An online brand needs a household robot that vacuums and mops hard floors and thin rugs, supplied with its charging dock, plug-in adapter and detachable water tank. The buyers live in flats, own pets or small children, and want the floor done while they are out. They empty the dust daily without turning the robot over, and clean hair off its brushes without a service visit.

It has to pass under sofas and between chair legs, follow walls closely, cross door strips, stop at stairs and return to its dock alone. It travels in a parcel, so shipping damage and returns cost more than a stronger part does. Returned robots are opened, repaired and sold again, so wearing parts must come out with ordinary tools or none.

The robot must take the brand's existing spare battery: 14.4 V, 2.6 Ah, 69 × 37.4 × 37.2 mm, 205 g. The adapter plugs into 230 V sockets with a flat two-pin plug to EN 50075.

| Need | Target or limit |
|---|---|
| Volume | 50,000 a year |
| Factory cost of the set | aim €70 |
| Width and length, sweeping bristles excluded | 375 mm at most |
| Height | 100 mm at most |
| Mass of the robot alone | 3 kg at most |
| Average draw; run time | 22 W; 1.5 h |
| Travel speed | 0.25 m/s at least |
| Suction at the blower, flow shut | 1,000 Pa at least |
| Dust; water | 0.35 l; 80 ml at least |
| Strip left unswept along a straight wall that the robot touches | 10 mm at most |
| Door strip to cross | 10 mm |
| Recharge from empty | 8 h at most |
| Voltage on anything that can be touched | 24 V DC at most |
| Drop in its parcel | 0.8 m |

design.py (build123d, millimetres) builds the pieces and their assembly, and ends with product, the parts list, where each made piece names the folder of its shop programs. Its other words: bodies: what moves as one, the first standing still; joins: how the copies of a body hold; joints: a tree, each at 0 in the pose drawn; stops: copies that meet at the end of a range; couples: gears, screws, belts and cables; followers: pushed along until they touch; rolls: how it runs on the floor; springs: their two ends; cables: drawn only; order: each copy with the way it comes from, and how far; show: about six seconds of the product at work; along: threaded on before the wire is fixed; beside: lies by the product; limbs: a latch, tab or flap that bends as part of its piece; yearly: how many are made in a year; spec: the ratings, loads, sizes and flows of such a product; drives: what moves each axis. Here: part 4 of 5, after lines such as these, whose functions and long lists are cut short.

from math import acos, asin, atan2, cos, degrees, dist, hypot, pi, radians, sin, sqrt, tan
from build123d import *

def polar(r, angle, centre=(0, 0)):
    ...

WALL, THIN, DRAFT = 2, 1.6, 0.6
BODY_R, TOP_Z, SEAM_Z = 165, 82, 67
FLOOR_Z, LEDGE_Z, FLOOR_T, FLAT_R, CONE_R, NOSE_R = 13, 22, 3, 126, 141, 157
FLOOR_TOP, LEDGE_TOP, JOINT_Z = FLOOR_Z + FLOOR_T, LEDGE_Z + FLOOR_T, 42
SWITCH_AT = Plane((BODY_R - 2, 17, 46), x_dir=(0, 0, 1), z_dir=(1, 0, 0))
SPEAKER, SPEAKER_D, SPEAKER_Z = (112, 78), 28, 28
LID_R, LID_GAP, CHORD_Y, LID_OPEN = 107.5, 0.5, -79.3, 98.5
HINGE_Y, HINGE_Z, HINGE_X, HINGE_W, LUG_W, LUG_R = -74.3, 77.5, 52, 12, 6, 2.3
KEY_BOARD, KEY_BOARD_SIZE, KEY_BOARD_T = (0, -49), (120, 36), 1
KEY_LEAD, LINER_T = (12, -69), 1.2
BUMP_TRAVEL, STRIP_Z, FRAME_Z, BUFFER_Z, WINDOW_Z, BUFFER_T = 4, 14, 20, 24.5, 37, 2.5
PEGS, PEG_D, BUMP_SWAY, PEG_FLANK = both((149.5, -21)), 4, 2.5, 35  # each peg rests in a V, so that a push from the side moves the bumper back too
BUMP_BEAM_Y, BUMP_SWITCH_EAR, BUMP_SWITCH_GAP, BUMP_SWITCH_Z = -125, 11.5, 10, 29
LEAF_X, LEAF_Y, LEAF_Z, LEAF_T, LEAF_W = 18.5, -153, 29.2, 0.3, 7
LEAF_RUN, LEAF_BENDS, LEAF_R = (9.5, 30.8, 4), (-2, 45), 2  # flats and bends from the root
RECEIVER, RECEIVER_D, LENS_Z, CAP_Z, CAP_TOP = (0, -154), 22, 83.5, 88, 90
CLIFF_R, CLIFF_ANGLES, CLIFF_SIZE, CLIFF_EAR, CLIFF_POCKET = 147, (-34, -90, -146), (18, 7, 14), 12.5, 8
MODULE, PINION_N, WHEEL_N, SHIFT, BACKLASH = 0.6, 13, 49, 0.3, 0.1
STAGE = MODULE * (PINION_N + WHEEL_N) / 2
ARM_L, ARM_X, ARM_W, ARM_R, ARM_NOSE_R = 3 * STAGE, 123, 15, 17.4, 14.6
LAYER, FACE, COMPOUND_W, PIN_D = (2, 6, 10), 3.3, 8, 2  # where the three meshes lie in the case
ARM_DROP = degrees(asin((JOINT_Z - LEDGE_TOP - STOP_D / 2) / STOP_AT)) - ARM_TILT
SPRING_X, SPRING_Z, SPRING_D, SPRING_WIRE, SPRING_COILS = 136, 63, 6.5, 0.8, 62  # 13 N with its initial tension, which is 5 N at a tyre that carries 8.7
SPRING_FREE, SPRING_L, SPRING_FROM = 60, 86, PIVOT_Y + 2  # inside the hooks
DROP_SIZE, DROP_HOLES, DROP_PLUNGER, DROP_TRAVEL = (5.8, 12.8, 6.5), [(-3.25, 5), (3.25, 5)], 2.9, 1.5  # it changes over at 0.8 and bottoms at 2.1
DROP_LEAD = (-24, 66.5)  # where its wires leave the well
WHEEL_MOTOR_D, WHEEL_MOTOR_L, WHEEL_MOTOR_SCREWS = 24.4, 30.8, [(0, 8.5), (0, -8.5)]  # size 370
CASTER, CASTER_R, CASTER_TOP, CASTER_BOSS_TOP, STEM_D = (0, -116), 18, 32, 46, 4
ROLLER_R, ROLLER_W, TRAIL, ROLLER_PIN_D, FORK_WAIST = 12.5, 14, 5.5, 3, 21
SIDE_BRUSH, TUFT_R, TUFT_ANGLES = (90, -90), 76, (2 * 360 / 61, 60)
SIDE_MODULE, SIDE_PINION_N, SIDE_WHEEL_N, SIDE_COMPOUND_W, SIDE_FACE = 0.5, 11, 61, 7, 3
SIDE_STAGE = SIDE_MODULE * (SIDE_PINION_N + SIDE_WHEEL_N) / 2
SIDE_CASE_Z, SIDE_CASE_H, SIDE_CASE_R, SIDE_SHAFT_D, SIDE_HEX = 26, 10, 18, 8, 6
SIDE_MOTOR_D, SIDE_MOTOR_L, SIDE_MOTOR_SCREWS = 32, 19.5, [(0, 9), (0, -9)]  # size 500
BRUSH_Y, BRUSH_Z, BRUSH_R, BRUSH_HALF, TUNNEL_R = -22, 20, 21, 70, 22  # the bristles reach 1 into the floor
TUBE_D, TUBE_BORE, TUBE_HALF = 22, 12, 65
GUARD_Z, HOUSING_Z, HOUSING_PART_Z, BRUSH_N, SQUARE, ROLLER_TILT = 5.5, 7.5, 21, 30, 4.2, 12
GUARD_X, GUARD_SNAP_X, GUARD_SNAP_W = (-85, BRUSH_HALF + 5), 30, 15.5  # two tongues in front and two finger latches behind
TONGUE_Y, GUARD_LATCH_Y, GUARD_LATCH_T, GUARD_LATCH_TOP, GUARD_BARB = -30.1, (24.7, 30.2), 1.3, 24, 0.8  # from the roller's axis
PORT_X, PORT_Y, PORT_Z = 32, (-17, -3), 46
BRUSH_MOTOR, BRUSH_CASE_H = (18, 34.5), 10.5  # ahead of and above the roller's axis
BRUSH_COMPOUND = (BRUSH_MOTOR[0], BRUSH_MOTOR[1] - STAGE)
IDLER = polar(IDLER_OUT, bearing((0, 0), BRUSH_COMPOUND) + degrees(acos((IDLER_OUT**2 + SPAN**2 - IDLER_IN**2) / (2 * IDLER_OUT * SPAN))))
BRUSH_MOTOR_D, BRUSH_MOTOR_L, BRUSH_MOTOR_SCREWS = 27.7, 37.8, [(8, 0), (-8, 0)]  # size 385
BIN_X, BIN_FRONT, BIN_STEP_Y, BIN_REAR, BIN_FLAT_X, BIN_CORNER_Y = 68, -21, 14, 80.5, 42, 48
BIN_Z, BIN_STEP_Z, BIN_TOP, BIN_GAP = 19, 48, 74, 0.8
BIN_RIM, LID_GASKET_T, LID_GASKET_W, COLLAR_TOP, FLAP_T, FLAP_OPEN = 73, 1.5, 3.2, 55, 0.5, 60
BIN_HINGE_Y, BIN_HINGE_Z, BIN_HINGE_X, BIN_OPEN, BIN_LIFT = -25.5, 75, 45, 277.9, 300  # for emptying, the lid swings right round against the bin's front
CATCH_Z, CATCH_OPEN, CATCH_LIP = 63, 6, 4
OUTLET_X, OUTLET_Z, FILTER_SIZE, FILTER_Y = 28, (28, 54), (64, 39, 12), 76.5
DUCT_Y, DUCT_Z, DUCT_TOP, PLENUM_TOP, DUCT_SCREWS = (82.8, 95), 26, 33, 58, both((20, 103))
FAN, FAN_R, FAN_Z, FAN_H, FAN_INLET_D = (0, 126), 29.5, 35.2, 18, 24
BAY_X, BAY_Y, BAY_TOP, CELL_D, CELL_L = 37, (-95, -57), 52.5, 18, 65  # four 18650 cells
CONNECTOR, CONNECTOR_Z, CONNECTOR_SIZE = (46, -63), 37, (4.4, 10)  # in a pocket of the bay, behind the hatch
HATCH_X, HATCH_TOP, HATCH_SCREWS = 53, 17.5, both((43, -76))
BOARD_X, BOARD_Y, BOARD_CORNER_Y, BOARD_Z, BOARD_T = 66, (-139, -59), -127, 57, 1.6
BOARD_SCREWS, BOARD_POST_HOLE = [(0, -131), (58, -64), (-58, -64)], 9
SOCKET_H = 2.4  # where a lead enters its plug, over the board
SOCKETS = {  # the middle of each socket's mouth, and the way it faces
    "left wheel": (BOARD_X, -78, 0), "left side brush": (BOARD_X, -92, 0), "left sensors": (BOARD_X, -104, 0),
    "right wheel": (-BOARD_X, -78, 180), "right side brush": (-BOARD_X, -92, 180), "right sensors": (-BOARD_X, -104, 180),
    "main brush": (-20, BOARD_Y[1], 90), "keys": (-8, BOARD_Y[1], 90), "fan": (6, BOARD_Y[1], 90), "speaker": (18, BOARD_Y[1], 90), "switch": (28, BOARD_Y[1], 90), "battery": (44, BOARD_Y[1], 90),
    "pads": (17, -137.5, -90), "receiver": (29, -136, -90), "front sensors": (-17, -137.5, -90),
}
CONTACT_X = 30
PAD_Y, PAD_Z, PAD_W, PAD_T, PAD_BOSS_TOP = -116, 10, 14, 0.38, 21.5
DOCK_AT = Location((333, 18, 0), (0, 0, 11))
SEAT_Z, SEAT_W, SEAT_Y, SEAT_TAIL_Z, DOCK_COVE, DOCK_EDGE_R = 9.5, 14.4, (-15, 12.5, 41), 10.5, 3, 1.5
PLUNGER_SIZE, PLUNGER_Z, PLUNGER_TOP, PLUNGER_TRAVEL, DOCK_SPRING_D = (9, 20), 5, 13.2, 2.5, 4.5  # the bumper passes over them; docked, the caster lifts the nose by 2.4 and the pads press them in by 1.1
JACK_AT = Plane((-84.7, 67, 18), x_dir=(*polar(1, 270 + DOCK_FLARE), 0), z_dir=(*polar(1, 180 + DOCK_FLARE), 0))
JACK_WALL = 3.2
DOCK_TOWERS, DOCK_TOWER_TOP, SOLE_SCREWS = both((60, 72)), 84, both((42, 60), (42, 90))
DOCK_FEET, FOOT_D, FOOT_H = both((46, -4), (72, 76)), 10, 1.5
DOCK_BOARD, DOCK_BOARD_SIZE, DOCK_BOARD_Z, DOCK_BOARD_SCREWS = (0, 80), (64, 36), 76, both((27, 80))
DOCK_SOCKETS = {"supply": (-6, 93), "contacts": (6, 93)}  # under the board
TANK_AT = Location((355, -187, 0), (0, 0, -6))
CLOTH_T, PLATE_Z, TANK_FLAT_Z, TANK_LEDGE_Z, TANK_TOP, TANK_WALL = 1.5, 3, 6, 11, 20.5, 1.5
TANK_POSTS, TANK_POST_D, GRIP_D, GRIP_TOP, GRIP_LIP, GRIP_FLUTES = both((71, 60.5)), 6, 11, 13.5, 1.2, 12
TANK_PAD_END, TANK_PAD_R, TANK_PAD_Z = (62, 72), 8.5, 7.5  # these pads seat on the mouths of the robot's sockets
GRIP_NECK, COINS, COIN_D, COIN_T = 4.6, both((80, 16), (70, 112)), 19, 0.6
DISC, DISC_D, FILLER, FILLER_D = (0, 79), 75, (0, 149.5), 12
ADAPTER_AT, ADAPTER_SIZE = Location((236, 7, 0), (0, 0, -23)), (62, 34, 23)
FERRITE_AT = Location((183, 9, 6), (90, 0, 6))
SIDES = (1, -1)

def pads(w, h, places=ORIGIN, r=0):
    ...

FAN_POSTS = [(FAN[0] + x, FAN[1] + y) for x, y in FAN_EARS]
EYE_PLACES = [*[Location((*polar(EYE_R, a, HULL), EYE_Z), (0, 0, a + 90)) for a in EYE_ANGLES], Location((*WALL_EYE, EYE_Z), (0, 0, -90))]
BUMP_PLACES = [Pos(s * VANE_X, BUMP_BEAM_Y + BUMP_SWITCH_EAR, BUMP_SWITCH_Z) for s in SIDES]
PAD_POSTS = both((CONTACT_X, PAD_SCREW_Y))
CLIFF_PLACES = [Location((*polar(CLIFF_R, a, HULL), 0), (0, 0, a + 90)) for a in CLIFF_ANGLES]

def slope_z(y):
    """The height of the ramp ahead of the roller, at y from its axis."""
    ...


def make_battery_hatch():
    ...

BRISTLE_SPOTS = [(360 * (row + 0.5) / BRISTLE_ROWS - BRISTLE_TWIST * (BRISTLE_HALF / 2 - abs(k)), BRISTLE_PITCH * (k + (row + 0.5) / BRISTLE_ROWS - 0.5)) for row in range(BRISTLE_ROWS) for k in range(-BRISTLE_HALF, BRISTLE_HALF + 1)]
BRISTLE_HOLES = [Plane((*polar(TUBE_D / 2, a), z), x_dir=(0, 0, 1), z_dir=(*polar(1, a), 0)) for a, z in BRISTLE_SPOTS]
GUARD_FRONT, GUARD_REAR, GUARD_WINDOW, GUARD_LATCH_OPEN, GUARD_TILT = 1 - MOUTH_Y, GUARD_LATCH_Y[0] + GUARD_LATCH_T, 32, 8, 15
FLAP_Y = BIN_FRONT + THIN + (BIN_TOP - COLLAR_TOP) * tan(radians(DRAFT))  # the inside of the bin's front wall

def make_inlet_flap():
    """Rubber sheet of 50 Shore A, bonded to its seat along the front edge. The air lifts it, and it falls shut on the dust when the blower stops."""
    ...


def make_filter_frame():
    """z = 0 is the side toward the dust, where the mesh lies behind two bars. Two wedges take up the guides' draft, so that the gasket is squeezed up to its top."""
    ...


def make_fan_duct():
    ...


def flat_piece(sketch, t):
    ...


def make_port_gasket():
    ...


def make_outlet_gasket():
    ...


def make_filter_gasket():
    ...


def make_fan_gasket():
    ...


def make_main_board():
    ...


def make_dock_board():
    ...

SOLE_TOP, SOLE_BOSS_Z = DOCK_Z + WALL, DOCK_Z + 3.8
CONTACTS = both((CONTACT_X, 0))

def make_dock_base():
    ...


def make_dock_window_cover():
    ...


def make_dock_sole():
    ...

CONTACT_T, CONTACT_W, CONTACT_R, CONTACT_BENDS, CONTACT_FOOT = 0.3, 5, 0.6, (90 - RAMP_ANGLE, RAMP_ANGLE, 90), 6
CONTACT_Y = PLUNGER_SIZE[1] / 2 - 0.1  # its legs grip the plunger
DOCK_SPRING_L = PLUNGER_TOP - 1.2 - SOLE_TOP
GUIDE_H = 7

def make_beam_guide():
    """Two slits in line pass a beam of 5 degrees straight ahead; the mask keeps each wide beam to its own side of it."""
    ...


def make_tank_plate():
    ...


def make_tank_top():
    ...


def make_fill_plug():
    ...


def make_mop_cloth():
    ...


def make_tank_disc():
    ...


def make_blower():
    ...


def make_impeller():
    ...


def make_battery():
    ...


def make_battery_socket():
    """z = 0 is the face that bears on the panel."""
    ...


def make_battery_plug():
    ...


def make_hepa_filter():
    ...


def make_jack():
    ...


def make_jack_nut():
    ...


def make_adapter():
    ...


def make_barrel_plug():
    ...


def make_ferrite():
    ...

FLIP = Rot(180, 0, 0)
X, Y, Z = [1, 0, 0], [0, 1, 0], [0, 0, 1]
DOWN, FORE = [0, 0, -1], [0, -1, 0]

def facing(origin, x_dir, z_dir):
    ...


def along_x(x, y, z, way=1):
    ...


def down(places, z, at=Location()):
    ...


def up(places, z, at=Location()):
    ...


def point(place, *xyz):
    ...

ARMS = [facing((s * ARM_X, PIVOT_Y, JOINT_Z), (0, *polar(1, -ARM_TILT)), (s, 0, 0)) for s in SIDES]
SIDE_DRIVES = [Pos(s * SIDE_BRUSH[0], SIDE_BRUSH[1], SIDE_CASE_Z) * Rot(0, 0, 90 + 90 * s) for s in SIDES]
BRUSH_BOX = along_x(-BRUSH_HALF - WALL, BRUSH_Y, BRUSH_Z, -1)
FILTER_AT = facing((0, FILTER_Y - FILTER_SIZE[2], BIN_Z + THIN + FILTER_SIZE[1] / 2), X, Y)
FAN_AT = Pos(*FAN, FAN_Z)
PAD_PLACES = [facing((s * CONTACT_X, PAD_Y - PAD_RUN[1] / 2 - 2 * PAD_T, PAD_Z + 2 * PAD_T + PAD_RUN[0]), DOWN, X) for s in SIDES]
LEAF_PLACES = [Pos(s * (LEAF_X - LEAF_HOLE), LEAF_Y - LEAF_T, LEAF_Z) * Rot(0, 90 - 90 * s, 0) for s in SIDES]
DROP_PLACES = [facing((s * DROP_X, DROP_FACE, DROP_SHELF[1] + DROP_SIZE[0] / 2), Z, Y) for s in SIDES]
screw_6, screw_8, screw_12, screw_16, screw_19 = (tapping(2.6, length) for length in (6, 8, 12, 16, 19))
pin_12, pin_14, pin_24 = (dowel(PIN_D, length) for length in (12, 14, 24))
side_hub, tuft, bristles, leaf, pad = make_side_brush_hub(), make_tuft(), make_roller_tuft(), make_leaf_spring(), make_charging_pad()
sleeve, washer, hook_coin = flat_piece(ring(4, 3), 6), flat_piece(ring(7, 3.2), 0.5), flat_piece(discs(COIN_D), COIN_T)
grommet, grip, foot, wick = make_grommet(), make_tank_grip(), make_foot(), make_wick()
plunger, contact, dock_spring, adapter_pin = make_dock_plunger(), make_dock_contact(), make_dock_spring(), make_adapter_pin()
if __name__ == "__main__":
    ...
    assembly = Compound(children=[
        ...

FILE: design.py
        Pos(0, FLAP_Y, COLLAR_TOP) * make_inlet_flap(),  # Inlet flap-1
        *[along_x(s * (BIN_HINGE_X - LUG_W), BIN_HINGE_Y, BIN_HINGE_Z, s) * pin_12 for s in SIDES],  # Bin pin
        FILTER_AT * Pos(0, 0, FILTER_SIZE[2] - 0.95) * make_filter_gasket(),  # Filter gasket-1
        FILTER_AT * make_filter_frame(),  # Filter frame-1
        FILTER_AT * Pos(0, 0, 1.4) * flat_piece(pads(FILTER_SIZE[0] - 3.4, FILTER_SIZE[1] - 3.4, r=0.6), 0.2),  # Mesh prefilter-1
        FILTER_AT * Pos(0, 0, 1.6) * make_hepa_filter(),  # HEPA filter-1
        Pos(0, sum(PORT_Y) / 2, PORT_Z) * make_port_gasket(),  # Port gasket-1
        facing((0, DUCT_Y[0] + 0.2, sum(OUTLET_Z) / 2), X, FORE) * make_outlet_gasket(),  # Outlet gasket-1
        make_fan_duct(),  # Fan duct-1
        *[place * screw_8 for place in down(DUCT_SCREWS, DUCT_Z + WALL)],  # Duct screw
        Pos(*FAN, DUCT_TOP) * make_fan_gasket(),  # Fan gasket-1
        FAN_AT * make_blower(),  # Blower-1
        FAN_AT * make_impeller(),  # Blower impeller-1
        *[place * grommet for place in down(FAN_POSTS, FAN_Z)],  # Fan grommet
        *[place * sleeve for place in down(FAN_POSTS, FAN_Z)],  # Fan sleeve
        *[place * washer for place in down(FAN_POSTS, FAN_Z + 6)],  # Fan washer
        *[place * screw_12 for place in down(FAN_POSTS, FAN_Z + 6.5)],  # Fan screw

        Pos(0, sum(BAY_Y) / 2, FLOOR_Z + WALL + CELL_D + 0.6) * make_battery(),  # Battery-1
        Pos(*CONNECTOR, CONNECTOR_Z) * make_battery_socket(),  # Battery socket-1
        Pos(*CONNECTOR, CONNECTOR_Z) * make_battery_plug(),  # Battery plug-1
        make_battery_hatch(),  # Battery hatch-1
        *[place * screw_8 for place in up(HATCH_SCREWS, HATCH_TOP - WALL)],  # Hatch screw
        Pos(0, 0, BOARD_Z) * make_main_board(),  # Main board-1
        *[place * screw_8 for place in down(BOARD_SCREWS, BOARD_Z + BOARD_T)],  # Board screw
        *[place * pad for place in PAD_PLACES],  # Charging pad
        *[place * screw_6 for place in up(PAD_POSTS, FLOOR_Z - PAD_T)],  # Pad screw

        DOCK_AT * make_dock_base(),  # Dock base-1
        DOCK_AT * make_dock_window_cover(),  # Dock window cover-1
        DOCK_AT * make_dock_sole(),  # Dock sole-1
        *[place * screw_8 for place in up(DOCK_TOWERS, DOCK_TOWER_TOP - WALL, DOCK_AT)],  # Dock cover screw
        *[place * screw_8 for place in up(SOLE_SCREWS, SOLE_BOSS_Z - THIN, DOCK_AT)],  # Dock sole screw
        *[place * foot for place in down(DOCK_FEET, FOOT_H, DOCK_AT)],  # Dock foot
        *[place * plunger for place in down(CONTACTS, 0, DOCK_AT)],  # Dock plunger
        *[DOCK_AT * facing((x, -CONTACT_Y - CONTACT_T, CONTACT_FOOT), Z, (-1, 0, 0)) * contact for x, y in CONTACTS],  # Dock contact
        *[place * dock_spring for place in down(CONTACTS, SOLE_TOP, DOCK_AT)],  # Dock spring
        DOCK_AT * Pos(*DOCK_BOARD, DOCK_BOARD_Z) * make_dock_board(),  # Dock board-1
        DOCK_AT * Pos(*DOCK_BOARD, DOCK_BOARD_Z + BOARD_T) * make_beam_guide(),  # Beam guide-1
        *[place * screw_16 for place in down(DOCK_BOARD_SCREWS, DOCK_BOARD_Z + BOARD_T + GUIDE_H, DOCK_AT)],  # Dock board screw
        DOCK_AT * Location(JACK_AT) * make_jack(),  # Dock socket-1
        DOCK_AT * Location(JACK_AT) * Pos(0, 0, -JACK_WALL - 0.03) * FLIP * make_jack_nut(),  # Dock socket nut-1
        DOCK_AT * Location(JACK_AT) * make_barrel_plug(),  # Barrel plug-1
        ADAPTER_AT * make_adapter(),  # Adapter-1
        *[place * adapter_pin for place in down([(ADAPTER_SIZE[0] / 2 - 10, y) for y in (9.3, -9.3)], ADAPTER_SIZE[2] + 27, ADAPTER_AT)],  # Adapter pin
        FERRITE_AT * make_ferrite(),  # Cord ferrite-1

        TANK_AT * make_tank_plate(),  # Tank plate-1
        TANK_AT * make_tank_top(),  # Tank top-1
        TANK_AT * Pos(*FILLER, TANK_TOP - 2) * make_fill_plug(),  # Fill plug-1
        TANK_AT * Pos(*DISC, PLATE_Z + 1.5) * make_tank_disc(),  # Tank disc-1
        TANK_AT * Pos(0, 0, PLATE_Z) * wick,  # Wick-1
        TANK_AT * Pos(0, 0, TANK_FLAT_Z - TANK_WALL) * Rot(0, 180, 0) * wick,  # Wick-2
        *[place * grip for place in down(TANK_POSTS, TANK_PAD_Z, TANK_AT)],  # Tank grip
        *[place * washer for place in down(TANK_POSTS, GRIP_TOP, TANK_AT)],  # Tank post washer
        *[place * screw_6 for place in down(TANK_POSTS, GRIP_TOP + 0.5, TANK_AT)],  # Tank post screw
        *[place * hook_coin for place in down(COINS, CLOTH_T, TANK_AT)],  # Hook pad
        TANK_AT * make_mop_cloth(),  # Mop cloth-1
    ])


def copies(name, first, last=None):
    """Copies first to last, or 1 to first."""
    return [f"{name}-{k}" for k in (range(first, last + 1) if last else range(1, first + 1))]


def made(name, material, finish, **more):
    return {name: {"folder": name.lower().replace(" ", "_"), "material": material, "finish": finish, **more}}


def bought(name, what, material, finish, grams, **more):
    return {name: {"bought": what, "material": material, "finish": finish, "grams": grams, **more}}


def standard(what, *names):
    return {name: {"bought": what} for name in names}


def tapped(d, pitch, places):
    return [{"male": False, "d": d, "pitch": pitch, "from": [x, y, 0], "to": [x, y, -3.2]} for x, y in places]


def put(what, way=None, travel=30, **more):
    return {"put": [what] if isinstance(what, str) else what, **({"from": list(way), "travel": travel} if way else {}), **more}


def hinge(name, on, at, axis, **more):
    return {"name": name, "type": "hinge", "on": on, "moves": name, "at": list(at), "axis": list(axis), **more}


def geared(follows, drive, ratio, *between):
    return {"follows": follows, "drive": drive, "ratio": ratio, "between": list(between)}


def lead(d, colour, *corners, start="chassis", end="chassis", bend=5):
    """A cable along straight runs, each corner rounded to so many diameters. Its first and last points may lie on other bodies."""
    points = [Vector(*c) for c in corners]
    runs = [b - a for a, b in zip(points, points[1:])]
    room = [run.length / (1 if k in (0, len(runs) - 1) else 2) - 0.1 for k, run in enumerate(runs)]
    through = [(start, points[0], runs[0])]
    for k, (before, after) in enumerate(zip(runs, runs[1:])):
        reach = min(bend * d * tan(radians(before.get_angle(after)) / 2), room[k], room[k + 1])
        through += [("chassis", points[k + 1] - before.normalized() * reach, before), ("chassis", points[k + 1] + after.normalized() * reach, after)]
    through.append((end, points[-1], runs[-1]))
    return {"d": d, "finish": f"{colour} plastic", "through": [[body, [round(v, 2) for v in at], [round(v, 3) for v in way.normalized()]] for body, at, way in through]}


def plug(name, out=0, aside=0):
    """A point on a lead's way out of its socket on the main board."""
    x, y, way = SOCKETS[name]
    return (*polar(out, way, (x, y + aside) if way % 180 == 0 else (x + aside, y)), BOARD_Z + BOARD_T + SOCKET_H)


BLACK, GLOSS, GOLD, WHITE = "#1c1c1f plastic", "#0b0b0d plastic", "#d3cab0 paint", "white plastic"
WHEEL_MOTOR, SIDE_MOTOR = "brushed DC motor 370, 12 V, 5600 rpm, 2.5 mN m, knurled shaft, for an encoder", "brushed DC motor 500, 12 V, 5600 rpm, 1.5 mN m, knurled shaft"
BRUSH_MOTOR_NAME, BLOWER = "brushed DC motor 385, 12 V, 9500 rpm, 9 mN m, knurled shaft, with suppression capacitors", "brushless blower motor with impeller, 14.4 V 15 W, 15000 rpm, 1200 Pa, with driver and Hall speed encoder"
ROCKER, LATCH_NAME, MICROSWITCH = "rocker switch 15 x 10.5, 1-pole, 3 A", "miniature magnetic push latch 8 x 13, snap-in, holds 5 N", "long-stroke subminiature microswitch 13 x 6, 1 A, 2.1 mm travel"
CONNECTOR_NAME = "latching panel connector pair, 3 way, 3 mm pitch, 8.5 A with 18 AWG"
ADAPTER = "plug-in power supply 230 V to 19 V, 0.6 A, with a plug to EN 50075"

PIECES = {
    **made("Chassis", "ABS", BLACK), **made("Top shell", "ABS", GLOSS), **made("Top cover", "ABS", GOLD), **made("Nameplate", "ABS", "#2b272d plastic"),
    **made("Lid", "PC", GLOSS),  # smoked: black to the eye, but the lamps shine through
    **made("Lid liner", "PC", BLACK), **made("Lid inlay", "PC", "#38343a plastic"),
    **made("Bumper frame", "ABS", BLACK), **made("Bumper window", "PC", GLOSS), **made("Bumper rim", "ABS", GOLD), **made("Bumper buffer", "rubber EPDM", "#2a2a2e rubber"), **made("Bumper strip", "ABS", BLACK),  # the window, like the dock's cover, is black to the eye but passes infrared
    **made("Receiver lens", "PC", "clear"), **made("Receiver cap", "PC", "#26262a plastic"), **made("Leaf spring", "stainless spring steel 301", "stainless steel", flexible=True),
    **made("Left arm", "ABS", BLACK), **made("Right arm", "ABS", BLACK), **made("Arm cover", "ABS", BLACK), **made("Left wheel frame", "ABS", BLACK), **made("Right wheel frame", "ABS", BLACK),
    **made("Wheel pinion", "PA6", WHITE), **made("Compound gear", "acetal (POM)", WHITE), **made("Axle gear", "acetal (POM)", WHITE), **made("Axle", "cold-heading steel C10C", "zinc steel"),
    **made("Wheel hub", "PA6", BLACK), **made("Tyre", "TPE", "#303032 rubber"), **made("Wheel spring", "spring steel", "steel"),
    **made("Caster fork", "acetal (POM)", BLACK), **made("Caster roller", "PA6", WHITE), **made("Caster stem", "cold-heading steel C10C", "zinc steel"),
    **made("Side gear case", "PA6", BLACK), **made("Side gear cover", "ABS", BLACK), **made("Side pinion", "PA6", WHITE), **made("Side compound gear", "acetal (POM)", WHITE), **made("Side output gear", "acetal (POM)", WHITE), **made("Side brush hub", "TPE", BLACK),
    **made("Brush housing", "ABS", BLACK), **made("Brush gear case", "acetal (POM)", BLACK), **made("Brush gear cover", "ABS", BLACK), **made("Brush pinion", "PA6", WHITE), **made("Idler gear", "PA6", WHITE), **made("Brush output gear", "acetal (POM)", WHITE),
    **made("Roller tube", "ABS", "grey plastic"), **made("Roller drive cap", "ABS", "grey plastic"), **made("Roller idle cap", "ABS", "grey plastic"), **made("Roller pin", "cold-heading steel C10C", "zinc steel"), **made("Bearing block", "acetal (POM)", WHITE), **made("Brush guard", "ABS", "dark grey plastic"), **made("Squeegee", "rubber EPDM", "black rubber"),
    **made("Bin", "ABS", "clear"), **made("Bin lid", "ABS", "clear"), **made("Filter frame", "ABS", "#7fb2e0 plastic"), **made("Fan duct", "ABS", BLACK),
    **made("Port gasket", "foam", "black foam"), **made("Outlet gasket", "foam", "black foam"), **made("Filter gasket", "foam", "black foam"), **made("Fan gasket", "foam", "black foam"),
    **made("Bin lid gasket", "foam", "black foam"), **made("Inlet flap", "rubber EPDM", "black rubber"),
    **made("Battery hatch", "ABS", BLACK), **made("Charging pad", "brass C260", "nickel"), **made("Main board", "FR4", "green"), **made("Key board", "FR4", "green"), **made("Dock board", "FR4", "green"),
    **made("Dock base", "ABS", BLACK), **made("Dock window cover", "PC", GLOSS), **made("Dock sole", "ABS", BLACK), **made("Dock plunger", "ABS", GLOSS), **made("Beam guide", "ABS", BLACK),
    **made("Dock contact", "phosphor bronze", "nickel", flexible=True), **made("Dock spring", "stainless steel 304", "stainless steel"),
    **made("Tank plate", "ABS", "#36363b plastic"), **made("Tank top", "ABS", "#4d4044 clear"), **made("Fill plug", "silicone", "#3fd0bd rubber"), **made("Tank disc", "PET", "#12a9a0 plastic"),
    **made("Tank grip", "rubber EPDM", "black rubber"), **made("Wick", "felt", "#b4bbdc felt"), **made("Mop cloth", "fabric", "grey fabric"),
    **standard("TAPPING 2.9x9.5", "Body screw", "Wheel frame screw"), **standard("TAPPING 2.2x6.5", "Leaf screw", "Arm screw", "Side brush screw"),
    **standard("TAPPING 2.6x8", "Cover screw", "Bumper screw", "Sensor screw", "Housing screw", "Brush cover screw", "Duct screw", "Hatch screw", "Board screw", "Dock cover screw", "Dock sole screw"),
    **standard("TAPPING 2.6x6", "Pad screw", "Tank post screw"), **standard("TAPPING 2.6x12", "Side drive screw", "Fan screw"), **standard("TAPPING 2.6x16", "Dock board screw"), **standard("TAPPING 2.6x19", "Brush case screw"),
    **standard("ISO7045 M3x4", "Wheel motor screw"), **standard("ISO7045 M2.5x4", "Side motor screw", "Brush motor screw"),  # ordered with a locking patch
    **standard("ISO2338 2x12", "Side gear pin"), **standard("ISO2338 2x14", "Brush gear pin", "Wheel gear pin"), **standard("ISO2338 3x20", "Caster pin"),
    **bought("Lid pin", "grooved pin 2 x 24, centre grooves, ISO 8743", "steel", "steel", 0.6), **bought("Bin pin", "grooved pin 2 x 12, grooved over half its length, ISO 8745", "steel", "steel", 0.3),
    **standard("DIN6799 3.2", "Caster clip"), **standard("ISO4035 M8x1", "Dock socket nut"), **standard("ISO7089 M3", "Fan washer", "Tank post washer"), **standard("TAPPING 2x10", "Drop switch screw"), **standard("FOOT 10x1.5", "Dock foot"),
    **bought("Wheel motor", WHEEL_MOTOR, "steel", "zinc steel", 50, threads=tapped(3, 0.5, WHEEL_MOTOR_SCREWS)), **bought("Wheel motor shaft", WHEEL_MOTOR, "steel", "steel", 1),
    **bought("Side motor", SIDE_MOTOR, "steel", "zinc steel", 43, threads=tapped(2.5, 0.45, SIDE_MOTOR_SCREWS)), **bought("Side motor shaft", SIDE_MOTOR, "steel", "steel", 0.6),
    **bought("Brush motor", BRUSH_MOTOR_NAME, "steel", "zinc steel", 75, threads=tapped(2.5, 0.45, BRUSH_MOTOR_SCREWS)), **bought("Brush motor shaft", BRUSH_MOTOR_NAME, "steel", "steel", 1.5),
    **bought("Blower", BLOWER, "PC", WHITE, 100), **bought("Blower impeller", BLOWER, "PC", WHITE, 15), **bought("Fan grommet", "rubber mounting grommet 8 x 6", "rubber", "black rubber", 0.3), **bought("Fan sleeve", "brass spacer 3 x 4 x 6", "brass", "brass", 0.3),
    **bought("Encoder board", "Hall encoder board for a 370 motor, 3.3 V, with suppression capacitors", "FR4", "green plastic", 2), **bought("Encoder magnet", "ferrite encoder disc 12 x 2, 8 poles", "ferrite", "dark grey plastic", 1),
    **bought("Axle bush", "sintered bronze bush 5 x 8 x 8", "sintered bronze", "bronze", 2), **bought("Cover bush", "sintered bronze bush 4 x 8 x 3", "sintered bronze", "bronze", 1), **bought("Brush bush", "sintered bronze bush 6 x 10 x 4", "sintered bronze", "bronze", 2),
    **bought("Side brush tuft", "nylon bristle bundle 2 x 58", "PA6", "#dcdcd4 plastic", 0.2, flexible=True), **bought("Roller tuft", "nylon bristle tuft 3 x 13.5 with anchor wire", "PA6", BLACK, 0.07, flexible=True),
    **bought("Battery", "lithium-ion battery pack 4S 18650, 14.4 V 2.6 Ah, with protection and thermistor", "steel", "blue plastic", 205),
    **bought("Battery socket", CONNECTOR_NAME, "PA6", BLACK, 1), **bought("Battery plug", CONNECTOR_NAME, "PA6", BLACK, 0.6),
    **bought("Main switch", ROCKER, "PA6", BLACK, 1.4), **bought("Main switch rocker", ROCKER, "PA6", BLACK, 0.5), **bought("Speaker", "Mylar voice transducer 28 x 5, 8 ohm, 0.5 W", "steel", "zinc steel", 6),
    **bought("Push latch", LATCH_NAME, "acetal (POM)", BLACK, 1), **bought("Push latch plunger", LATCH_NAME, "acetal (POM)", BLACK, 0.6), **bought("Latch strike", "self-adhesive steel strike disc 8 x 0.6", "steel", "zinc steel", 0.2),
    **bought("Drop switch", MICROSWITCH, "PA6", BLACK, 0.7), **bought("Drop switch plunger", MICROSWITCH, "PA6", "red plastic", 0.1), **bought("Bumper switch", "slotted optical switch 3.3 V, 10 mm gap", "PC", BLACK, 1),
    **bought("Cliff sensor", "infrared reflective sensor module 3.3 V, 18 x 7, with a screw ear", "ABS", BLACK, 3), **bought("Obstacle sensor", "infrared proximity sensor module 3.3 V, 16 x 9", "ABS", BLACK, 2), **bought("Infrared receiver", "38 kHz infrared receiver module 3.3 V", "FR4", BLACK, 0.6),
    **bought("HEPA filter", "pleated HEPA filter element 61 x 36 x 10", "paper", WHITE, 5), **bought("Mesh prefilter", "nylon filter mesh 61 x 36", "PA6", "light grey plastic", 0.3),
    **bought("Dock socket", "DC panel socket 5.5 x 2.1, M8 x 1, 24 V 2 A", "brass", "nickel", 4, threads=[{"male": True, "d": 8, "pitch": 1, "from": [0, 0, 0], "to": [0, 0, -8]}]), **bought("Barrel plug", "moulded DC plug 5.5 x 2.1", "PVC", BLACK, 4), **bought("Cord ferrite", "moulded cable ferrite 12 x 23", "ferrite", BLACK, 8),
    **bought("Hook pad", "self-adhesive hook tape coin 19", "PA6", BLACK, 0.1),
    **bought("Adapter", ADAPTER, "PC", BLACK, 70), **bought("Adapter pin", ADAPTER, "brass", "nickel", 1),
}

BODIES = {"chassis": ["Chassis-1"]}
JOINS, JOINTS, STOPS, COUPLES, FOLLOWERS, SPRINGS, DRIVES, UNITS = [], [], [], [], [], [], [], []
WHEEL_STEP, SIDE_STEP = -WHEEL_N / PINION_N, -SIDE_WHEEL_N / SIDE_PINION_N
ROLLER_TUFTS = copies("Roller tuft", len(BRISTLE_HOLES))

for n, (hand, s, arm_at, drive_at) in enumerate(zip(("left", "right"), SIDES, ARMS, SIDE_DRIVES), 1):
    arm, wheel, brush, out, inward = f"{hand} arm", f"{hand} wheel", f"{hand} side brush", [s, 0, 0], [-s, 0, 0]
    case, frame = f"{hand.title()} arm-1", f"{hand.title()} wheel frame-1"
    first, second = copies("Compound gear", 2 * n - 1, 2 * n)
    gear_pins, arm_screws, motor_screws = copies("Wheel gear pin", 2 * n - 1, 2 * n), copies("Arm screw", 4 * n - 3, 4 * n), copies("Wheel motor screw", 2 * n - 1, 2 * n)
    tufts, side_motor_screws = copies("Side brush tuft", 3 * n - 2, 3 * n), copies("Side motor screw", 2 * n - 1, 2 * n)
    BODIES |= {
        arm: [case, f"Arm cover-{n}", f"Wheel motor-{n}", f"Encoder board-{n}", f"Axle bush-{n}", f"Cover bush-{n}", *gear_pins, *arm_screws, *motor_screws],
        wheel: [f"Axle-{n}", f"Wheel hub-{n}", f"Tyre-{n}", f"Axle gear-{n}"],
        f"{wheel} second gear": [second], f"{wheel} first gear": [first],
        f"{wheel} rotor": [f"Wheel motor shaft-{n}", f"Wheel pinion-{n}", f"Encoder magnet-{n}"],
        brush: [f"Side output gear-{n}", f"Side brush hub-{n}", f"Side brush screw-{n}", *tufts],
        f"{brush} gear": [f"Side compound gear-{n}"], f"{brush} rotor": [f"Side motor shaft-{n}", f"Side pinion-{n}"],
        f"{hand} drop switch": [f"Drop switch plunger-{n}"], f"{hand} dock contact": [f"Dock plunger-{n}", f"Dock contact-{n}"],
    }
    JOINS += [
        *[[pin, case, "press"] for pin in gear_pins], [f"Axle bush-{n}", case, "press"], [f"Cover bush-{n}", f"Arm cover-{n}", "press"], [f"Encoder board-{n}", f"Wheel motor-{n}", "solder"],
        [f"Wheel pinion-{n}", f"Wheel motor shaft-{n}", "press"], [f"Encoder magnet-{n}", f"Wheel motor shaft-{n}", "press"],
        [f"Axle-{n}", f"Wheel hub-{n}", "press"], [f"Axle-{n}", f"Axle gear-{n}", "press"], [f"Tyre-{n}", f"Wheel hub-{n}", "overmould"],
        [f"Side gear pin-{n}", f"Side gear case-{n}", "press"], [f"Side pinion-{n}", f"Side motor shaft-{n}", "press"], *[[f"Side brush hub-{n}", t, "overmould"] for t in tufts],
        [f"Lid pin-{n}", "Top shell-1", "press"], [f"Bin pin-{n}", "Bin-1", "press"], [f"Dock contact-{n}", f"Dock plunger-{n}", "clamp"],
    ]
    JOINTS += [
        hinge(arm, "chassis", point(arm_at, 0, 0, 0), [-1, 0, 0], range=[0, round(ARM_DROP, 1)], lifted=True),
        hinge(wheel, arm, point(arm_at, ARM_L, 0, 0), X),
        hinge(f"{wheel} second gear", arm, point(arm_at, 2 * STAGE, 0, LAYER[2]), X),
        hinge(f"{wheel} first gear", arm, point(arm_at, STAGE, 0, LAYER[1]), X),
        hinge(f"{wheel} rotor", arm, point(arm_at, 0, 0, 0), X),
        hinge(brush, "chassis", point(drive_at, 0, 0, 0), [0, 0, -s]),
        hinge(f"{brush} gear", "chassis", point(drive_at, SIDE_STAGE, 0, LAYER[1]), [0, 0, -s]),
        hinge(f"{brush} rotor", "chassis", point(drive_at, 0, 0, SIDE_CASE_H), [0, 0, -s]),
        {"name": f"{hand} drop switch", "type": "slide", "on": "chassis", "moves": f"{hand} drop switch", "at": point(DROP_PLACES[n - 1], 0, 0, 0), "axis": Y, "range": [0, DROP_TRAVEL]},
        {"name": f"{hand} dock contact", "type": "slide", "on": "chassis", "moves": f"{hand} dock contact", "at": point(DOCK_AT, s * CONTACT_X, 0, SEAT_Z), "axis": DOWN, "range": [0, PLUNGER_TRAVEL]},
    ]
    STOPS += [
        {"joint": arm, "at": 0, "between": [f"Arm cover-{n}", frame]}, {"joint": arm, "at": round(ARM_DROP, 1), "between": [f"Arm cover-{n}", "Chassis-1"]},
        {"joint": f"{hand} dock contact", "at": 0, "between": [f"Dock plunger-{n}", "Dock base-1"]}, {"joint": f"{hand} dock contact", "at": PLUNGER_TRAVEL, "between": [f"Dock plunger-{n}", "Dock sole-1"]},
    ]
    COUPLES += [
        geared(f"{wheel} second gear", wheel, WHEEL_STEP, second, f"Axle gear-{n}"),
        geared(f"{wheel} first gear", f"{wheel} second gear", WHEEL_STEP, first, second),
        geared(f"{wheel} rotor", f"{wheel} first gear", WHEEL_STEP, f"Wheel pinion-{n}", first),
        geared(f"{brush} gear", brush, SIDE_STEP, f"Side compound gear-{n}", f"Side output gear-{n}"),
        geared(f"{brush} rotor", f"{brush} gear", SIDE_STEP, f"Side pinion-{n}", f"Side compound gear-{n}"),
    ]
    FOLLOWERS += [{"joint": f"{hand} drop switch", "between": [f"Drop switch plunger-{n}", case], "toward": -1}]
    SPRINGS += [
        {"copy": f"Wheel spring-{n}", "from": [arm, [s * SPRING_X, SPRING_FROM, SPRING_Z]], "to": ["chassis", [s * SPRING_X, SPRING_FROM + SPRING_L, SPRING_Z]]},
        {"copy": f"Leaf spring-{n}", "from": ["chassis", [s * LEAF_X, LEAF_Y, LEAF_Z]], "to": ["bumper", point(LEAF_PLACES[n - 1], *polar(LEAF_RUN[1], LEAF_BENDS[0], (LEAF_RUN[0], 0)), 0)]},
        {"copy": f"Dock spring-{n}", "from": ["chassis", point(DOCK_AT, s * CONTACT_X, 0, SOLE_TOP)], "to": [f"{hand} dock contact", point(DOCK_AT, s * CONTACT_X, 0, SOLE_TOP + DOCK_SPRING_L)]},
    ]
    DRIVES += [
        {"joint": wheel, "by": [f"Wheel motor-{n}", f"Wheel motor shaft-{n}"], "rated": 0.1, "peak": 0.35, "speed": 504},
        {"joint": brush, "by": [f"Side motor-{n}", f"Side motor shaft-{n}"], "rated": 0.03, "peak": 0.12, "speed": 960},
    ]
    UNITS += [
        {"group": wheel, "steps": [put(f"Wheel hub-{n}"), put(f"Tyre-{n}", in_place="poured"), put(f"Axle-{n}", inward, 45)]},
        {"group": f"{arm} cover", "steps": [put(f"Arm cover-{n}"), put(f"Cover bush-{n}", inward)]},
        {"group": arm, "steps": [
            put(case), put(f"Axle bush-{n}", out), put(gear_pins, out), put([f"Wheel motor-{n}", f"Wheel motor shaft-{n}"], inward, 40), put(motor_screws, out),
            put(f"Encoder board-{n}", inward), put(f"Encoder magnet-{n}", inward), put(f"Wheel pinion-{n}", out), put(first, out), put(second, out), put(f"Axle gear-{n}", out),
            put(f"@{wheel}", inward, 50), put(f"@{arm} cover", out), put(arm_screws, out)]},
        {"group": f"{hand} side motor", "steps": [put(f"Side gear cover-{n}"), put([f"Side motor-{n}", f"Side motor shaft-{n}"], Z), put(side_motor_screws, DOWN), put(f"Side pinion-{n}", DOWN)]},
        {"group": f"{hand} side drive", "steps": [put(f"Side gear case-{n}"), put(f"Side gear pin-{n}", Z), put(f"Side output gear-{n}", Z, 40), put(f"Side compound gear-{n}", Z), put(f"@{hand} side motor", Z)]},
        {"group": brush, "steps": [put(tufts), put(f"Side brush hub-{n}", in_place="poured")]},
        {"group": f"{hand} wheel frame", "steps": [put(frame), put([f"Drop switch-{n}", f"Drop switch plunger-{n}"], Z), put(copies("Drop switch screw", 2 * n - 1, 2 * n), Z)]},
        {"group": f"{hand} dock contact", "steps": [put(f"Dock plunger-{n}"), put(f"Dock contact-{n}", Z)]},
    ]

BODIES |= {
    "caster": ["Caster fork-1", "Caster stem-1", "Caster clip-1", "Caster pin-1"], "caster roller": ["Caster roller-1"],
    "main brush": ["Brush output gear-1", "Roller tube-1", "Roller drive cap-1", "Roller idle cap-1", "Roller pin-1", *ROLLER_TUFTS],
    "brush idler": ["Idler gear-1"], "brush gear": ["Compound gear-5"], "brush rotor": ["Brush motor shaft-1", "Brush pinion-1"], "fan": ["Blower impeller-1"],
    "bumper": ["Bumper frame-1", "Bumper window-1", "Bumper rim-1", "Bumper buffer-1", "Bumper strip-1", "Receiver lens-1", "Receiver cap-1", "Infrared receiver-1", *copies("Bumper screw", 8)],
    "lid": ["Lid-1", "Lid liner-1", "Lid inlay-1", "Key board-1", "Latch strike-1"],
    "bin": ["Bin-1", "Inlet flap-1", "Filter gasket-1", "Filter frame-1", "Mesh prefilter-1", "HEPA filter-1", *copies("Bin pin", 2)], "bin lid": ["Bin lid-1", "Bin lid gasket-1"],
}

JOINS += [
    ["Main switch-1", "Top shell-1", "snap"], ["Speaker-1", "Chassis-1", "glue"], ["Push latch-1", "Top shell-1", "snap"], ["Battery socket-1", "Chassis-1", "snap"],
    ["Lid liner-1", "Lid-1", "weld"], *[[c, "Lid-1", "glue"] for c in ("Lid inlay-1", "Key board-1", "Latch strike-1")],
    ["Bumper window-1", "Bumper frame-1", "glue"], ["Bumper rim-1", "Bumper window-1", "glue"], ["Bumper buffer-1", "Bumper frame-1", "glue"],
    ["Receiver lens-1", "Bumper rim-1", "glue"], ["Receiver cap-1", "Receiver lens-1", "weld"], ["Infrared receiver-1", "Bumper rim-1", "glue"],
    ["Caster stem-1", "Caster fork-1", "press"], ["Caster pin-1", "Caster fork-1", "press"], ["Caster clip-1", "Caster stem-1", "snap"],
    ["Brush pinion-1", "Brush motor shaft-1", "press"], ["Brush bush-1", "Brush gear case-1", "press"], ["Brush bush-2", "Brush gear cover-1", "press"], ["Brush guard-1", "Chassis-1", "snap"], ["Squeegee-1", "Brush guard-1", "glue"],
    *[[c, "Roller tube-1", "glue"] for c in ("Roller drive cap-1", "Roller idle cap-1")], ["Roller pin-1", "Roller idle cap-1", "press"],
    *[[c, "Roller tube-1", "press"] for c in ROLLER_TUFTS],  # each tuft's anchor wire bites into its hole
    ["Filter frame-1", "Bin-1", "rests"],  # it stands on the bin's floor, and its gasket presses it against the guides
    ["Mesh prefilter-1", "Filter frame-1", "glue"], ["Filter gasket-1", "Bin-1", "glue"], ["Inlet flap-1", "Bin-1", "glue"], ["Bin lid gasket-1", "Bin lid-1", "glue"], ["Port gasket-1", "Brush housing-1", "glue"], ["Outlet gasket-1", "Fan duct-1", "glue"], ["Fan gasket-1", "Fan duct-1", "glue"],
    *[[c, "Dock sole-1", "glue"] for c in copies("Dock foot", 4)], *[[c, "Dock sole-1", "rests"] for c in copies("Dock spring", 2)],
    *[[c, "Dock base-1", "rests"] for c in ("Dock sole-1", "Dock window cover-1", "Dock board-1", "Dock socket-1")], ["Beam guide-1", "Dock board-1", "rests"],  # each is drawn tight on its seat by its screws or its nut
    ["Barrel plug-1", "Dock socket-1", "press"],  # plugged in by hand, and held by the socket's contact spring
    ["Tank top-1", "Tank plate-1", "weld"], ["Fill plug-1", "Tank top-1", "press"], *[[c, "Tank plate-1", "glue"] for c in ("Tank disc-1", *copies("Hook pad", 4))],
    *[[c, "Tank plate-1", "rests"] for c in copies("Wick", 2)], *[[c, "Tank top-1", "rests"] for c in (*copies("Tank grip", 2), *copies("Tank post washer", 2))],  # the top shuts the wicks in, and screws hold the grips and their washers
    *[["Mop cloth-1", c, "glue"] for c in copies("Hook pad", 4)],  # hook and loop: the cloth peels off
]
JOINTS += [
    hinge("caster", "chassis", (*CASTER, CASTER_TOP), Z), hinge("caster roller", "caster", (0, CASTER[1] + TRAIL, ROLLER_R), X),
    hinge("main brush", "chassis", point(BRUSH_BOX, 0, 0, 0), X), hinge("brush idler", "chassis", point(BRUSH_BOX, *IDLER, 4), X),  # the roller turns as the wheels do, and throws the dirt back and up into the port
    hinge("brush gear", "chassis", point(BRUSH_BOX, *BRUSH_COMPOUND, 6), X), hinge("brush rotor", "chassis", point(BRUSH_BOX, *BRUSH_MOTOR, 0), X),
    hinge("fan", "chassis", (*FAN, FAN_Z + FAN_H), Z),
    {"name": "bumper", "type": "slide", "on": "chassis", "moves": "bumper", "at": [0, PEGS[0][1], LEDGE_TOP], "axis": Y, "range": [0, BUMP_TRAVEL]},  # struck aslant, it also rocks about the far peg and moves 2.5 aside
    hinge("lid", "chassis", (0, HINGE_Y, HINGE_Z), X, range=[0, LID_OPEN], holds_by=["Latch strike-1", "Push latch plunger-1"]),
    {"name": "bin", "type": "slide", "on": "chassis", "moves": "bin", "at": [0, 30, BIN_Z], "axis": Z, "range": [0, BIN_LIFT], "comes_out": True, "holds_by": "hand", "after": {"lid": LID_OPEN}},
    hinge("bin lid", "bin", (0, BIN_HINGE_Y, BIN_HINGE_Z), X, range=[0, BIN_OPEN], after={"lid": LID_OPEN, "bin": BIN_LIFT, "bin catch": CATCH_OPEN}),
]
STOPS += [
    {"joint": "bumper", "at": 0, "between": ["Bumper strip-1", "Chassis-1"]}, {"joint": "bumper", "at": BUMP_TRAVEL, "between": ["Bumper rim-1", "Top cover-1"]}, {"joint": "bumper", "at": BUMP_TRAVEL, "between": ["Bumper frame-1", "Chassis-1"]},
    {"joint": "lid", "at": 0, "between": ["Latch strike-1", "Push latch plunger-1"]}, {"joint": "lid", "at": LID_OPEN, "between": ["Lid-1", "Nameplate-1"]},
    {"joint": "bin", "at": 0, "between": ["Bin-1", "Top shell-1"]}, *[{"joint": "bin lid", "at": at, "between": ["Bin lid-1", "Bin-1"]} for at in (0, BIN_OPEN)],
]
COUPLES += [
    geared("brush idler", "main brush", -1, "Idler gear-1", "Brush output gear-1"),
    geared("brush gear", "brush idler", -BRUSH_N / PINION_N, "Compound gear-5", "Idler gear-1"),
    geared("brush rotor", "brush gear", WHEEL_STEP, "Brush pinion-1", "Compound gear-5"),
]
DRIVES += [
    {"joint": "main brush", "by": ["Brush motor-1", "Brush motor shaft-1"], "rated": 0.06, "peak": 0.25, "speed": 6000},
    {"joint": "fan", "by": ["Blower-1", "Blower impeller-1"], "rated": 0.007, "peak": 0.014, "speed": 90000},
]

LIMBS = [
    {"name": "bin catch", "of": "Bin lid-1", "box": [[-8, BIN_REAR + 0.1, CATCH_Z - 5], [8, BIN_REAR + 2 + CATCH_LIP, BIN_TOP - 0.1]], "at": [0, BIN_REAR + 1, BIN_TOP], "axis": X, "range": [0, CATCH_OPEN]},
    {"name": "inlet flap", "of": "Inlet flap-1", "box": [[-PORT_X - 3, 3, -0.5], [PORT_X + 3, 25, FLAP_T + 0.5]], "at": [0, FLAP_Y + 3, COLLAR_TOP + FLAP_T / 2], "axis": X, "range": [0, FLAP_OPEN]},
    *[{"name": f"{hand} guard latch", "of": "Brush guard-1", "box": [[x - GUARD_SNAP_W, sum(GUARD_LATCH_Y) / 2 + GUARD_LATCH_T / 2, HOUSING_Z - 1], [x + GUARD_SNAP_W, GUARD_LATCH_Y[1] + 5, GUARD_LATCH_TOP + 1]], "at": [x, BRUSH_Y + sum(GUARD_LATCH_Y) / 2 + GUARD_LATCH_T / 2, GUARD_LATCH_TOP - GUARD_LATCH_T / 2], "axis": [-1, 0, 0], "range": [0, GUARD_LATCH_OPEN]}
      for hand, x in (("left", GUARD_SNAP_X), ("right", -GUARD_SNAP_X))],
]

JACK_WAY = list(JACK_AT.z_dir.rotate(Axis.Z, DOCK_AT.orientation.Z))
ORDER = [
    *UNITS,
    {"group": "caster", "steps": [put("Caster fork-1"), put("Caster stem-1", DOWN, 45), put("Caster roller-1", DOWN), put("Caster pin-1", X, 40)]},
    {"group": "roller", "steps": [
        put("Roller tube-1"), *[put(c, (0, *polar(1, a)), 8) for c, (a, _) in zip(ROLLER_TUFTS, BRISTLE_SPOTS)],
        put("Roller drive cap-1", [-1, 0, 0]), put("Roller idle cap-1", X), put("Bearing block-1", X), put("Roller pin-1", X)]},
    {"group": "brush cover", "steps": [put("Brush gear cover-1"), put("Brush bush-2", X)]},
    {"group": "brush drive", "steps": [
        put("Brush gear case-1"), put(["Brush motor-1", "Brush motor shaft-1"], X),
        *[put(c, [-1, 0, 0]) for c in ("Brush bush-1", "Brush gear pin-1", copies("Brush motor screw", 2), "Brush output gear-1", "Idler gear-1", "Compound gear-5", "Brush pinion-1", "@brush cover", "Brush cover screw-1")]]},
    {"group": "brush unit", "steps": [put("Brush housing-1"), put("Port gasket-1", Z), put("@brush drive", [-1, 0, 0], 55), put(copies("Brush case screw", 2), [-1, 0, 0])]},
    {"group": "fan", "steps": [put(["Blower-1", "Blower impeller-1"]), put(copies("Fan grommet", 3), Z, 10), put(copies("Fan sleeve", 3), Z)]},
    {"group": "filter", "steps": [put("Filter frame-1"), put("Mesh prefilter-1", Y), put("HEPA filter-1", Y)]},
    {"group": "bin lid", "steps": [put("Bin lid-1"), put("Bin lid gasket-1", DOWN)]},
    {"group": "bin", "steps": [put("Bin-1"), put("Inlet flap-1", Z), put("Filter gasket-1", Z, 60), put("@filter", Z, 60), put("@bin lid", Z), put("Bin pin-1", X, 15), put("Bin pin-2", [-1, 0, 0], 15)]},
    {"group": "lid", "steps": [put("Lid-1"), put("Lid inlay-1", Z), put(["Key board-1", "Latch strike-1"], DOWN), put("Lid liner-1", DOWN)]},
    {"group": "top", "steps": [
        put("Top shell-1"), put(["Push latch-1", "Push latch plunger-1"], Z), put(["Main switch-1", "Main switch rocker-1"], SWITCH_AT.z_dir), put("@bin", Z, 70), put("@lid", Z), put("Lid pin-1", X, 26), put("Lid pin-2", [-1, 0, 0], 26),
        put("Top cover-1", Z), put("Nameplate-1", Z), put(copies("Cover screw", 10), DOWN, 70)]},
    {"group": "bumper", "steps": [put("Bumper frame-1"), put("Bumper buffer-1", FORE), put("Bumper window-1", Z), put("Bumper rim-1", Z), put("Infrared receiver-1", DOWN, 8), put("Receiver lens-1", Z), put("Receiver cap-1", Z)]},
    {"group": "dock", "steps": [
        put("Dock base-1"), put("Dock socket-1", JACK_WAY), put("Dock socket nut-1", [-v for v in JACK_WAY], 12), put("Dock board-1", Z), put("Beam guide-1", Z), put(copies("Dock board screw", 2), Z), put("Dock window cover-1", Z, 55), put(copies("Dock cover screw", 2), DOWN, 95),
        put("@left dock contact", DOWN), put("@right dock contact", DOWN), put(copies("Dock spring", 2), DOWN), put("Dock sole-1", DOWN), put(copies("Dock sole screw", 4), DOWN), put(copies("Dock foot", 4), DOWN), put("Barrel plug-1", JACK_WAY, 15)]},
    {"group": "tank", "steps": [put("Tank plate-1"), put(copies("Wick", 2), Z), put("Tank top-1", Z), put(["Tank disc-1", "Fill plug-1", *copies("Tank grip", 2)], Z), put(copies("Tank post washer", 2), Z), put(copies("Tank post screw", 2), Z), put(copies("Hook pad", 4), DOWN), put("Mop cloth-1", DOWN)]},
    put("Chassis-1"), put(["Battery socket-1", "Battery plug-1"], DOWN, 40), put(copies("Charging pad", 2), DOWN), put(copies("Pad screw", 2), DOWN), put([*copies("Cliff sensor", 3), "Speaker-1"], Z, 50), put(copies("Sensor screw", 8, 10), Z, 50),
    put("@caster", DOWN, 35), put("Caster clip-1", FORE, 8),
    put("@left side drive", Z, 50), put("@right side drive", Z, 50), put(copies("Side drive screw", 6), Z),
    put("@brush unit", Z, 60), put(copies("Housing screw", 3), Z, 50),
    put("@left arm", Z, 65), put("@right arm", Z, 65), put("@left wheel frame", Z), put("@right wheel frame", Z), put(copies("Wheel frame screw", 8), Z), put(copies("Wheel spring", 2), Z, 15),
    put("Fan duct-1", Z, 40), put(copies("Duct screw", 2), Z, 40), put("Fan gasket-1", Z), put("Outlet gasket-1", FORE, 10), put("@fan", Z), put(copies("Fan washer", 3), Z), put(copies("Fan screw", 3), Z),
    put(copies("Bumper switch", 2), Z, 40), put(copies("Sensor screw", 6, 7), Z, 40), put(copies("Obstacle sensor", 5), Z), put(copies("Sensor screw", 5), Z), put(copies("Leaf spring", 2), FORE, 15), put(copies("Leaf screw", 2), FORE, 15),
    put("Main board-1", Z), put(copies("Board screw", 3), Z), put("@top", Z, 70), put(copies("Body screw", 8), DOWN, 50),
    put("@bumper", FORE, 160), put("Bumper strip-1", DOWN), put(copies("Bumper screw", 8), DOWN),
    put("Battery-1", DOWN, 55), put("Battery hatch-1", DOWN), put(copies("Hatch screw", 2), DOWN),
    put("@roller", turn={"at": [-TUBE_HALF - WALL, BRUSH_Y, BRUSH_Z], "axis": Y, "angle": ROLLER_TILT}, path=[[6.4, 0, 0], [0, 0, -45]]),
    put("Brush guard-1", turn={"at": [0, BRUSH_Y + TONGUE_Y - 0.1, slope_z(TONGUE_Y - 0.1) + FLOOR_T], "axis": X, "angle": -GUARD_TILT}, path=[[0, 3, -0.4], [0, 0, -30]]), put("Squeegee-1", DOWN),
    put("@left side brush", DOWN), put("@right side brush", DOWN), put(copies("Side brush screw", 2), DOWN),
    put("@dock", Z, 100), put("@tank", Z), put(["Adapter-1", *copies("Adapter pin", 2)], Z, 60), put("Cord ferrite-1", Z),
]

# Rails: the adapter gives 19 V, 0.6 A to the dock's contacts, and through the pads to a BQ24650 on the main board, which by itself revives a flat battery, holds it to 0.5 A and 16.8 V, reads its thermistor and ends the charge.
#   The battery gives 14.4 V (1.45 A in ordinary cleaning, 2.8 A with every drive at its rating, 7 A peak) through 18 AWG wires, its plug in the bay, a 10 A socket, a 5 A slow fuse and a MOSFET to all drives.
#   The main switch carries only that MOSFET's gate. A converter makes 3.3 V, 0.5 A.
# Wheel motors (0.25 A, 1.2 A peak): one DRV8870 each; two wires go to the motor, a three-core lead to its encoder, and two wires to the drop switch.
# Main brush (0.9 A, 2.8 A peak) and side brushes (0.1 A, 0.35 A peak each): a MOSFET, a diode and a shunt each, two wires; the processor stops a brush that jams.
# Blower (1 A): its own driver; four cores for supply, PWM and speed. Speaker: a PAM8302, two wires.
# Cliff, obstacle, wall and bumper sensors and the infrared receiver: 3.3 V, ground and a signal to the processor. Key board: a five-core ribbon.
# The key ribbon, the switch's wires and the receiver's lead have loops, so that they are plugged in before the top and the bumper go on.
# There are no brakes and no stop button: the main switch cuts the drives.
POLES = (("red", 1), ("black", -1))
WHEEL_PINS, WHEEL_PITCH = ("motor A", "motor B", "ground", "3.3 V", "Hall", "drop"), 2  # a wheel's plug from pin 1 on: encoder and drop switch share the ground
LEAD_Z = BOARD_Z + BOARD_T + SOCKET_H
EYE_TOPS = [point(place, 0, -8.5, 9) for place in EYE_PLACES]
BUMP_TOPS = [point(place, 0, 5.2 - BUMP_SWITCH_EAR, 6) for place in BUMP_PLACES]
CLIFF_TOPS = [point(place, 0, 0, LEDGE_TOP + CLIFF_SIZE[2] - 2) for place in CLIFF_PLACES]
CABLES = []


def over(spot, z=LEAD_Z):
    return (*spot[:2], z)


for hand, s, arm_at, drop_at, eye_top, bump_top, cliff_top in zip(("left", "right"), SIDES, ARMS, DROP_PLACES, EYE_TOPS[::3], BUMP_TOPS, CLIFF_TOPS[::2]):
    wheel, side, sensors = f"{hand} wheel", f"{hand} side brush", f"{hand} sensors"
    near_tag, far_tag = ((s * (SIDE_BRUSH[0] + k * SIDE_MOTOR_D / 3), SIDE_BRUSH[1], LEAD_Z - 1.4) for k in (-1, 1))
    pins = {name: s * WHEEL_PITCH * (n - 2.5) for n, name in enumerate(WHEEL_PINS)}
    for k, (d, colour, aside) in enumerate(((1.1, "red", pins["motor A"]), (1.1, "black", pins["motor B"]), (1.8, "grey", pins["3.3 V"]))):
        encoder_plug = point(arm_at, 3.5 * (1 - k), s * 10.2, -WHEEL_MOTOR_L - 2.9)
        CABLES += [lead(d, colour, plug(wheel, 0, aside), plug(wheel, 24 + 2 * s * (1 - k), aside), over(encoder_plug, 66 - 3 * k), encoder_plug, end=f"{hand} arm")]
    for k, aside in enumerate(sorted((pins["ground"], pins["drop"]), reverse=True)):
        tag, x, y = point(drop_at, 0, 5 * s * (1 - k), DROP_SIZE[2] + 3), s * (95.5 + 1.2 * k), DROP_LEAD[0] + 1.2 * k - 0.6
        rise = over(plug(wheel, 14, aside), DROP_LEAD[1])
        CABLES += [lead(1, "white", plug(wheel, 0, aside), plug(wheel, 5, aside), rise, (x, *rise[1:]), (x, y, DROP_LEAD[1]), (tag[0], y, DROP_LEAD[1]), (tag[0], y, tag[2]), tag)]
    CABLES += [
        lead(1.1, "red", plug(side, 0, 1), plug(side, 7, 1), near_tag),
        lead(1.1, "black", plug(side, 0, -1), plug(side, 27, -1), far_tag),
        lead(1.4, "white", plug(sensors, 0, 0.8), plug(sensors, 46, 0.8), over(cliff_top), cliff_top),
        lead(1.4, "white", plug(sensors, 0, -0.8), plug(sensors, 17, -0.8), over(eye_top), eye_top),
        lead(1.4, "white", plug(sensors, 0, -2.4), plug(sensors, 5, -2.4), over(bump_top), bump_top),
    ]

RECEIVER_PINS = (RECEIVER[0] + 2, RECEIVER[1] + 2.5, LENS_Z - WALL - 1)
RECEIVER_LOOP = [(29, -141, LEAD_Z), (52, -134, 64), (52, -137, 54), (20, -147, 54), (20, -147, 67.5), (5, -149, 67.5), (4.5, -150, 75)]
KEY_PLUG = (KEY_LEAD[0], KEY_BOARD[1] - KEY_BOARD_SIZE[1] / 2 + 1, TOP_Z - WALL - KEY_BOARD_T - 2.2)
KEY_LOOP = [(-8, -51, LEAD_Z), (-8, -51, 46), (-8, -42, 46), (60, -42, 46), (60, -47, 49), (2, -47, 49), (2, -47, 66.5), (KEY_LEAD[0], -60, 66.5), (KEY_LEAD[0], -70.5, 66.5), (KEY_LEAD[0], -70.5, KEY_PLUG[2])]
PAD_LIPS = [point(place, 1.5, -0.2, 0) for place in PAD_PLACES]
CABLES += [
    lead(1.4, "white", plug("right sensors", 0, 2.4), plug("right sensors", 44, 2.4), over(EYE_TOPS[4]), EYE_TOPS[4]),
    lead(1.4, "white", plug("front sensors", 0, -1.6), plug("front sensors", 5, -1.6), over(EYE_TOPS[2]), EYE_TOPS[2]),
    lead(1.4, "white", plug("front sensors"), plug("front sensors", 12), (14, -150, 50), (22, -147, 58), over(EYE_TOPS[1], 58), EYE_TOPS[1]),
    lead(1.4, "white", plug("front sensors", 0, 1.6), plug("front sensors", 6, 1.6), over(plug("front sensors", 6, 1.6), 52), over(CLIFF_TOPS[1], 48), CLIFF_TOPS[1]),
    lead(1.4, "white", plug("receiver"), *RECEIVER_LOOP, RECEIVER_PINS, end="bumper"),
    lead(1.2, "red", plug("pads", 0, 2), plug("pads", 6, 2), over(plug("pads", 6, 2), 38), (22, -128, 30), over(PAD_LIPS[0], 28), PAD_LIPS[0]),
    lead(1.2, "black", plug("pads", 0, -2), plug("pads", 6, -2), over(plug("pads", 6, -2), 41), (-22, -137, 41), over(PAD_LIPS[1], 30), PAD_LIPS[1]),
    lead(2.4, "grey", plug("fan"), plug("fan", 27), (74, -32, LEAD_Z), (74, 70, LEAD_Z), (45, FAN[1], LEAD_Z), (FAN[0] + 16, FAN[1], LEAD_Z)),
    lead(0.6, "white", plug("keys"), *KEY_LOOP, KEY_PLUG, end="lid"),
]
for colour, k in POLES:
    brush_tag = point(BRUSH_BOX, BRUSH_MOTOR[0] + k * BRUSH_MOTOR_D / 3, BRUSH_MOTOR[1], -BRUSH_MOTOR_L - 4)
    speaker_tag, switch_tag = (SPEAKER[0] + 2 * k, SPEAKER[1] + 9, SPEAKER_Z + 3), point(Location(SWITCH_AT), 2.5 - 2.5 * k, -1.4, -16)
    contact_x = -k * CONTACT_X  # the robot faces the dock, so its plus pad at +x meets the contact at -x
    contact_leg = point(DOCK_AT, contact_x, PLUNGER_SIZE[1] / 2 + 0.5, CONTACT_FOOT + 0.5)
    (supply_x, socket_y), (contacts_x, _) = DOCK_SOCKETS.values()
    CABLES += [
        lead(1.4, colour, plug("main brush", -3, 1.25 * k), (plug("main brush", 0, 1.25 * k)[0], brush_tag[1], LEAD_Z - k), brush_tag),
        lead(1, colour, plug("speaker", 0, 0.6 * k), plug("speaker", 21 - 0.6 * k, 0.6 * k), (77 + 0.6 * k, -38 - 0.6 * k, 55), (77 + 0.6 * k, speaker_tag[1] - 0.6 * k, 55), over(speaker_tag, 48), speaker_tag),
        lead(1, "red", plug("switch", 0, 0.6 * k), plug("switch", 15 - k, 0.6 * k), (77 + k, -44 - k, 66), (77 + k, 100 - k, 66), (130, 84 - k, switch_tag[2] + 4), (switch_tag[0] - 0.3, 58 - k, switch_tag[2]), switch_tag),
        lead(1.2, colour, point(DOCK_AT * Location(JACK_AT), 1.5 * k, 0, -13), *[point(DOCK_AT, *p) for p in ((-52, 79 - k, 18), (supply_x + k, 95, 18), (supply_x + k, 95, 52), (supply_x + k, socket_y, DOCK_BOARD_Z - 6))]),
        lead(1.2, colour, contact_leg, *[point(DOCK_AT, *p) for p in ((contact_x, 20, 5), (contact_x, 64, 5), (contacts_x + k, 95, 12), (contacts_x + k, 95, 52), (contacts_x + k, socket_y, DOCK_BOARD_Z - 6))], start=f"{'left' if contact_x > 0 else 'right'} dock contact"),
    ]
for colour, k, d in (("red", -1, 1.8), ("white", 0, 1.2), ("black", 1, 1.8)):  # plus, thermistor, minus
    cell_x, (x, y) = CELL_L / 2 + 3.1, (CONNECTOR[0], CONNECTOR[1] + 3 * k)
    CABLES += [
        lead(d, colour, (cell_x, y, 44), (cell_x, y, HATCH_TOP + 1.5), (x, y, HATCH_TOP + 1.5), (x, y, CONNECTOR_Z - 12)),
        lead(d, colour, (x, y, CONNECTOR_Z + 7), (x, y, 52 - k), over(plug("battery", 12 + 2 * k, 3.96 * k), 52 - k), plug("battery", 12 + 2 * k, 3.96 * k), plug("battery", -7, 3.96 * k)),
    ]

CORD_D = 2.6
CORD_LOOP = [(218, -48, 24), (219, -80, 8), (240, -76, 8), (243, -38, 0), (282, -21, 0), (328, -8, 0), (394, 4, 0), (402, 39, 0), (415, 66, 0), (425, 125, 0), (390, 148, 0), (290, 142, 0), (236, 112, 0), (215, 78, 0), (186, 62, 0), (166, 41, 0), (146, -80, 7), (164, -120, 2), (184, -145, 0), (218, -140, 0), (236, -116, 0), (241, -72, 4), (229, -48, 4), (208, -33, 0), (183, -18, 4)]
RELIEF_END = -ADAPTER_SIZE[0] / 2 - 12
CABLES += [
    lead(CORD_D, "black", point(ADAPTER_AT, RELIEF_END, 0, 12), point(ADAPTER_AT, RELIEF_END - 12, 0, 14), (186, 30, 55), (196, 20, 88), (220, -24, 64), *[(x, y, z + CORD_D / 2) for x, y, z in CORD_LOOP], point(FERRITE_AT, 0, 0, 14), bend=20),
    lead(CORD_D, "black", point(FERRITE_AT, 0, 0, -14), point(FERRITE_AT, 0, 0, -28), point(DOCK_AT * Location(JACK_AT), 0, 0, 48), point(DOCK_AT * Location(JACK_AT), 0, 0, 34), bend=20),
]
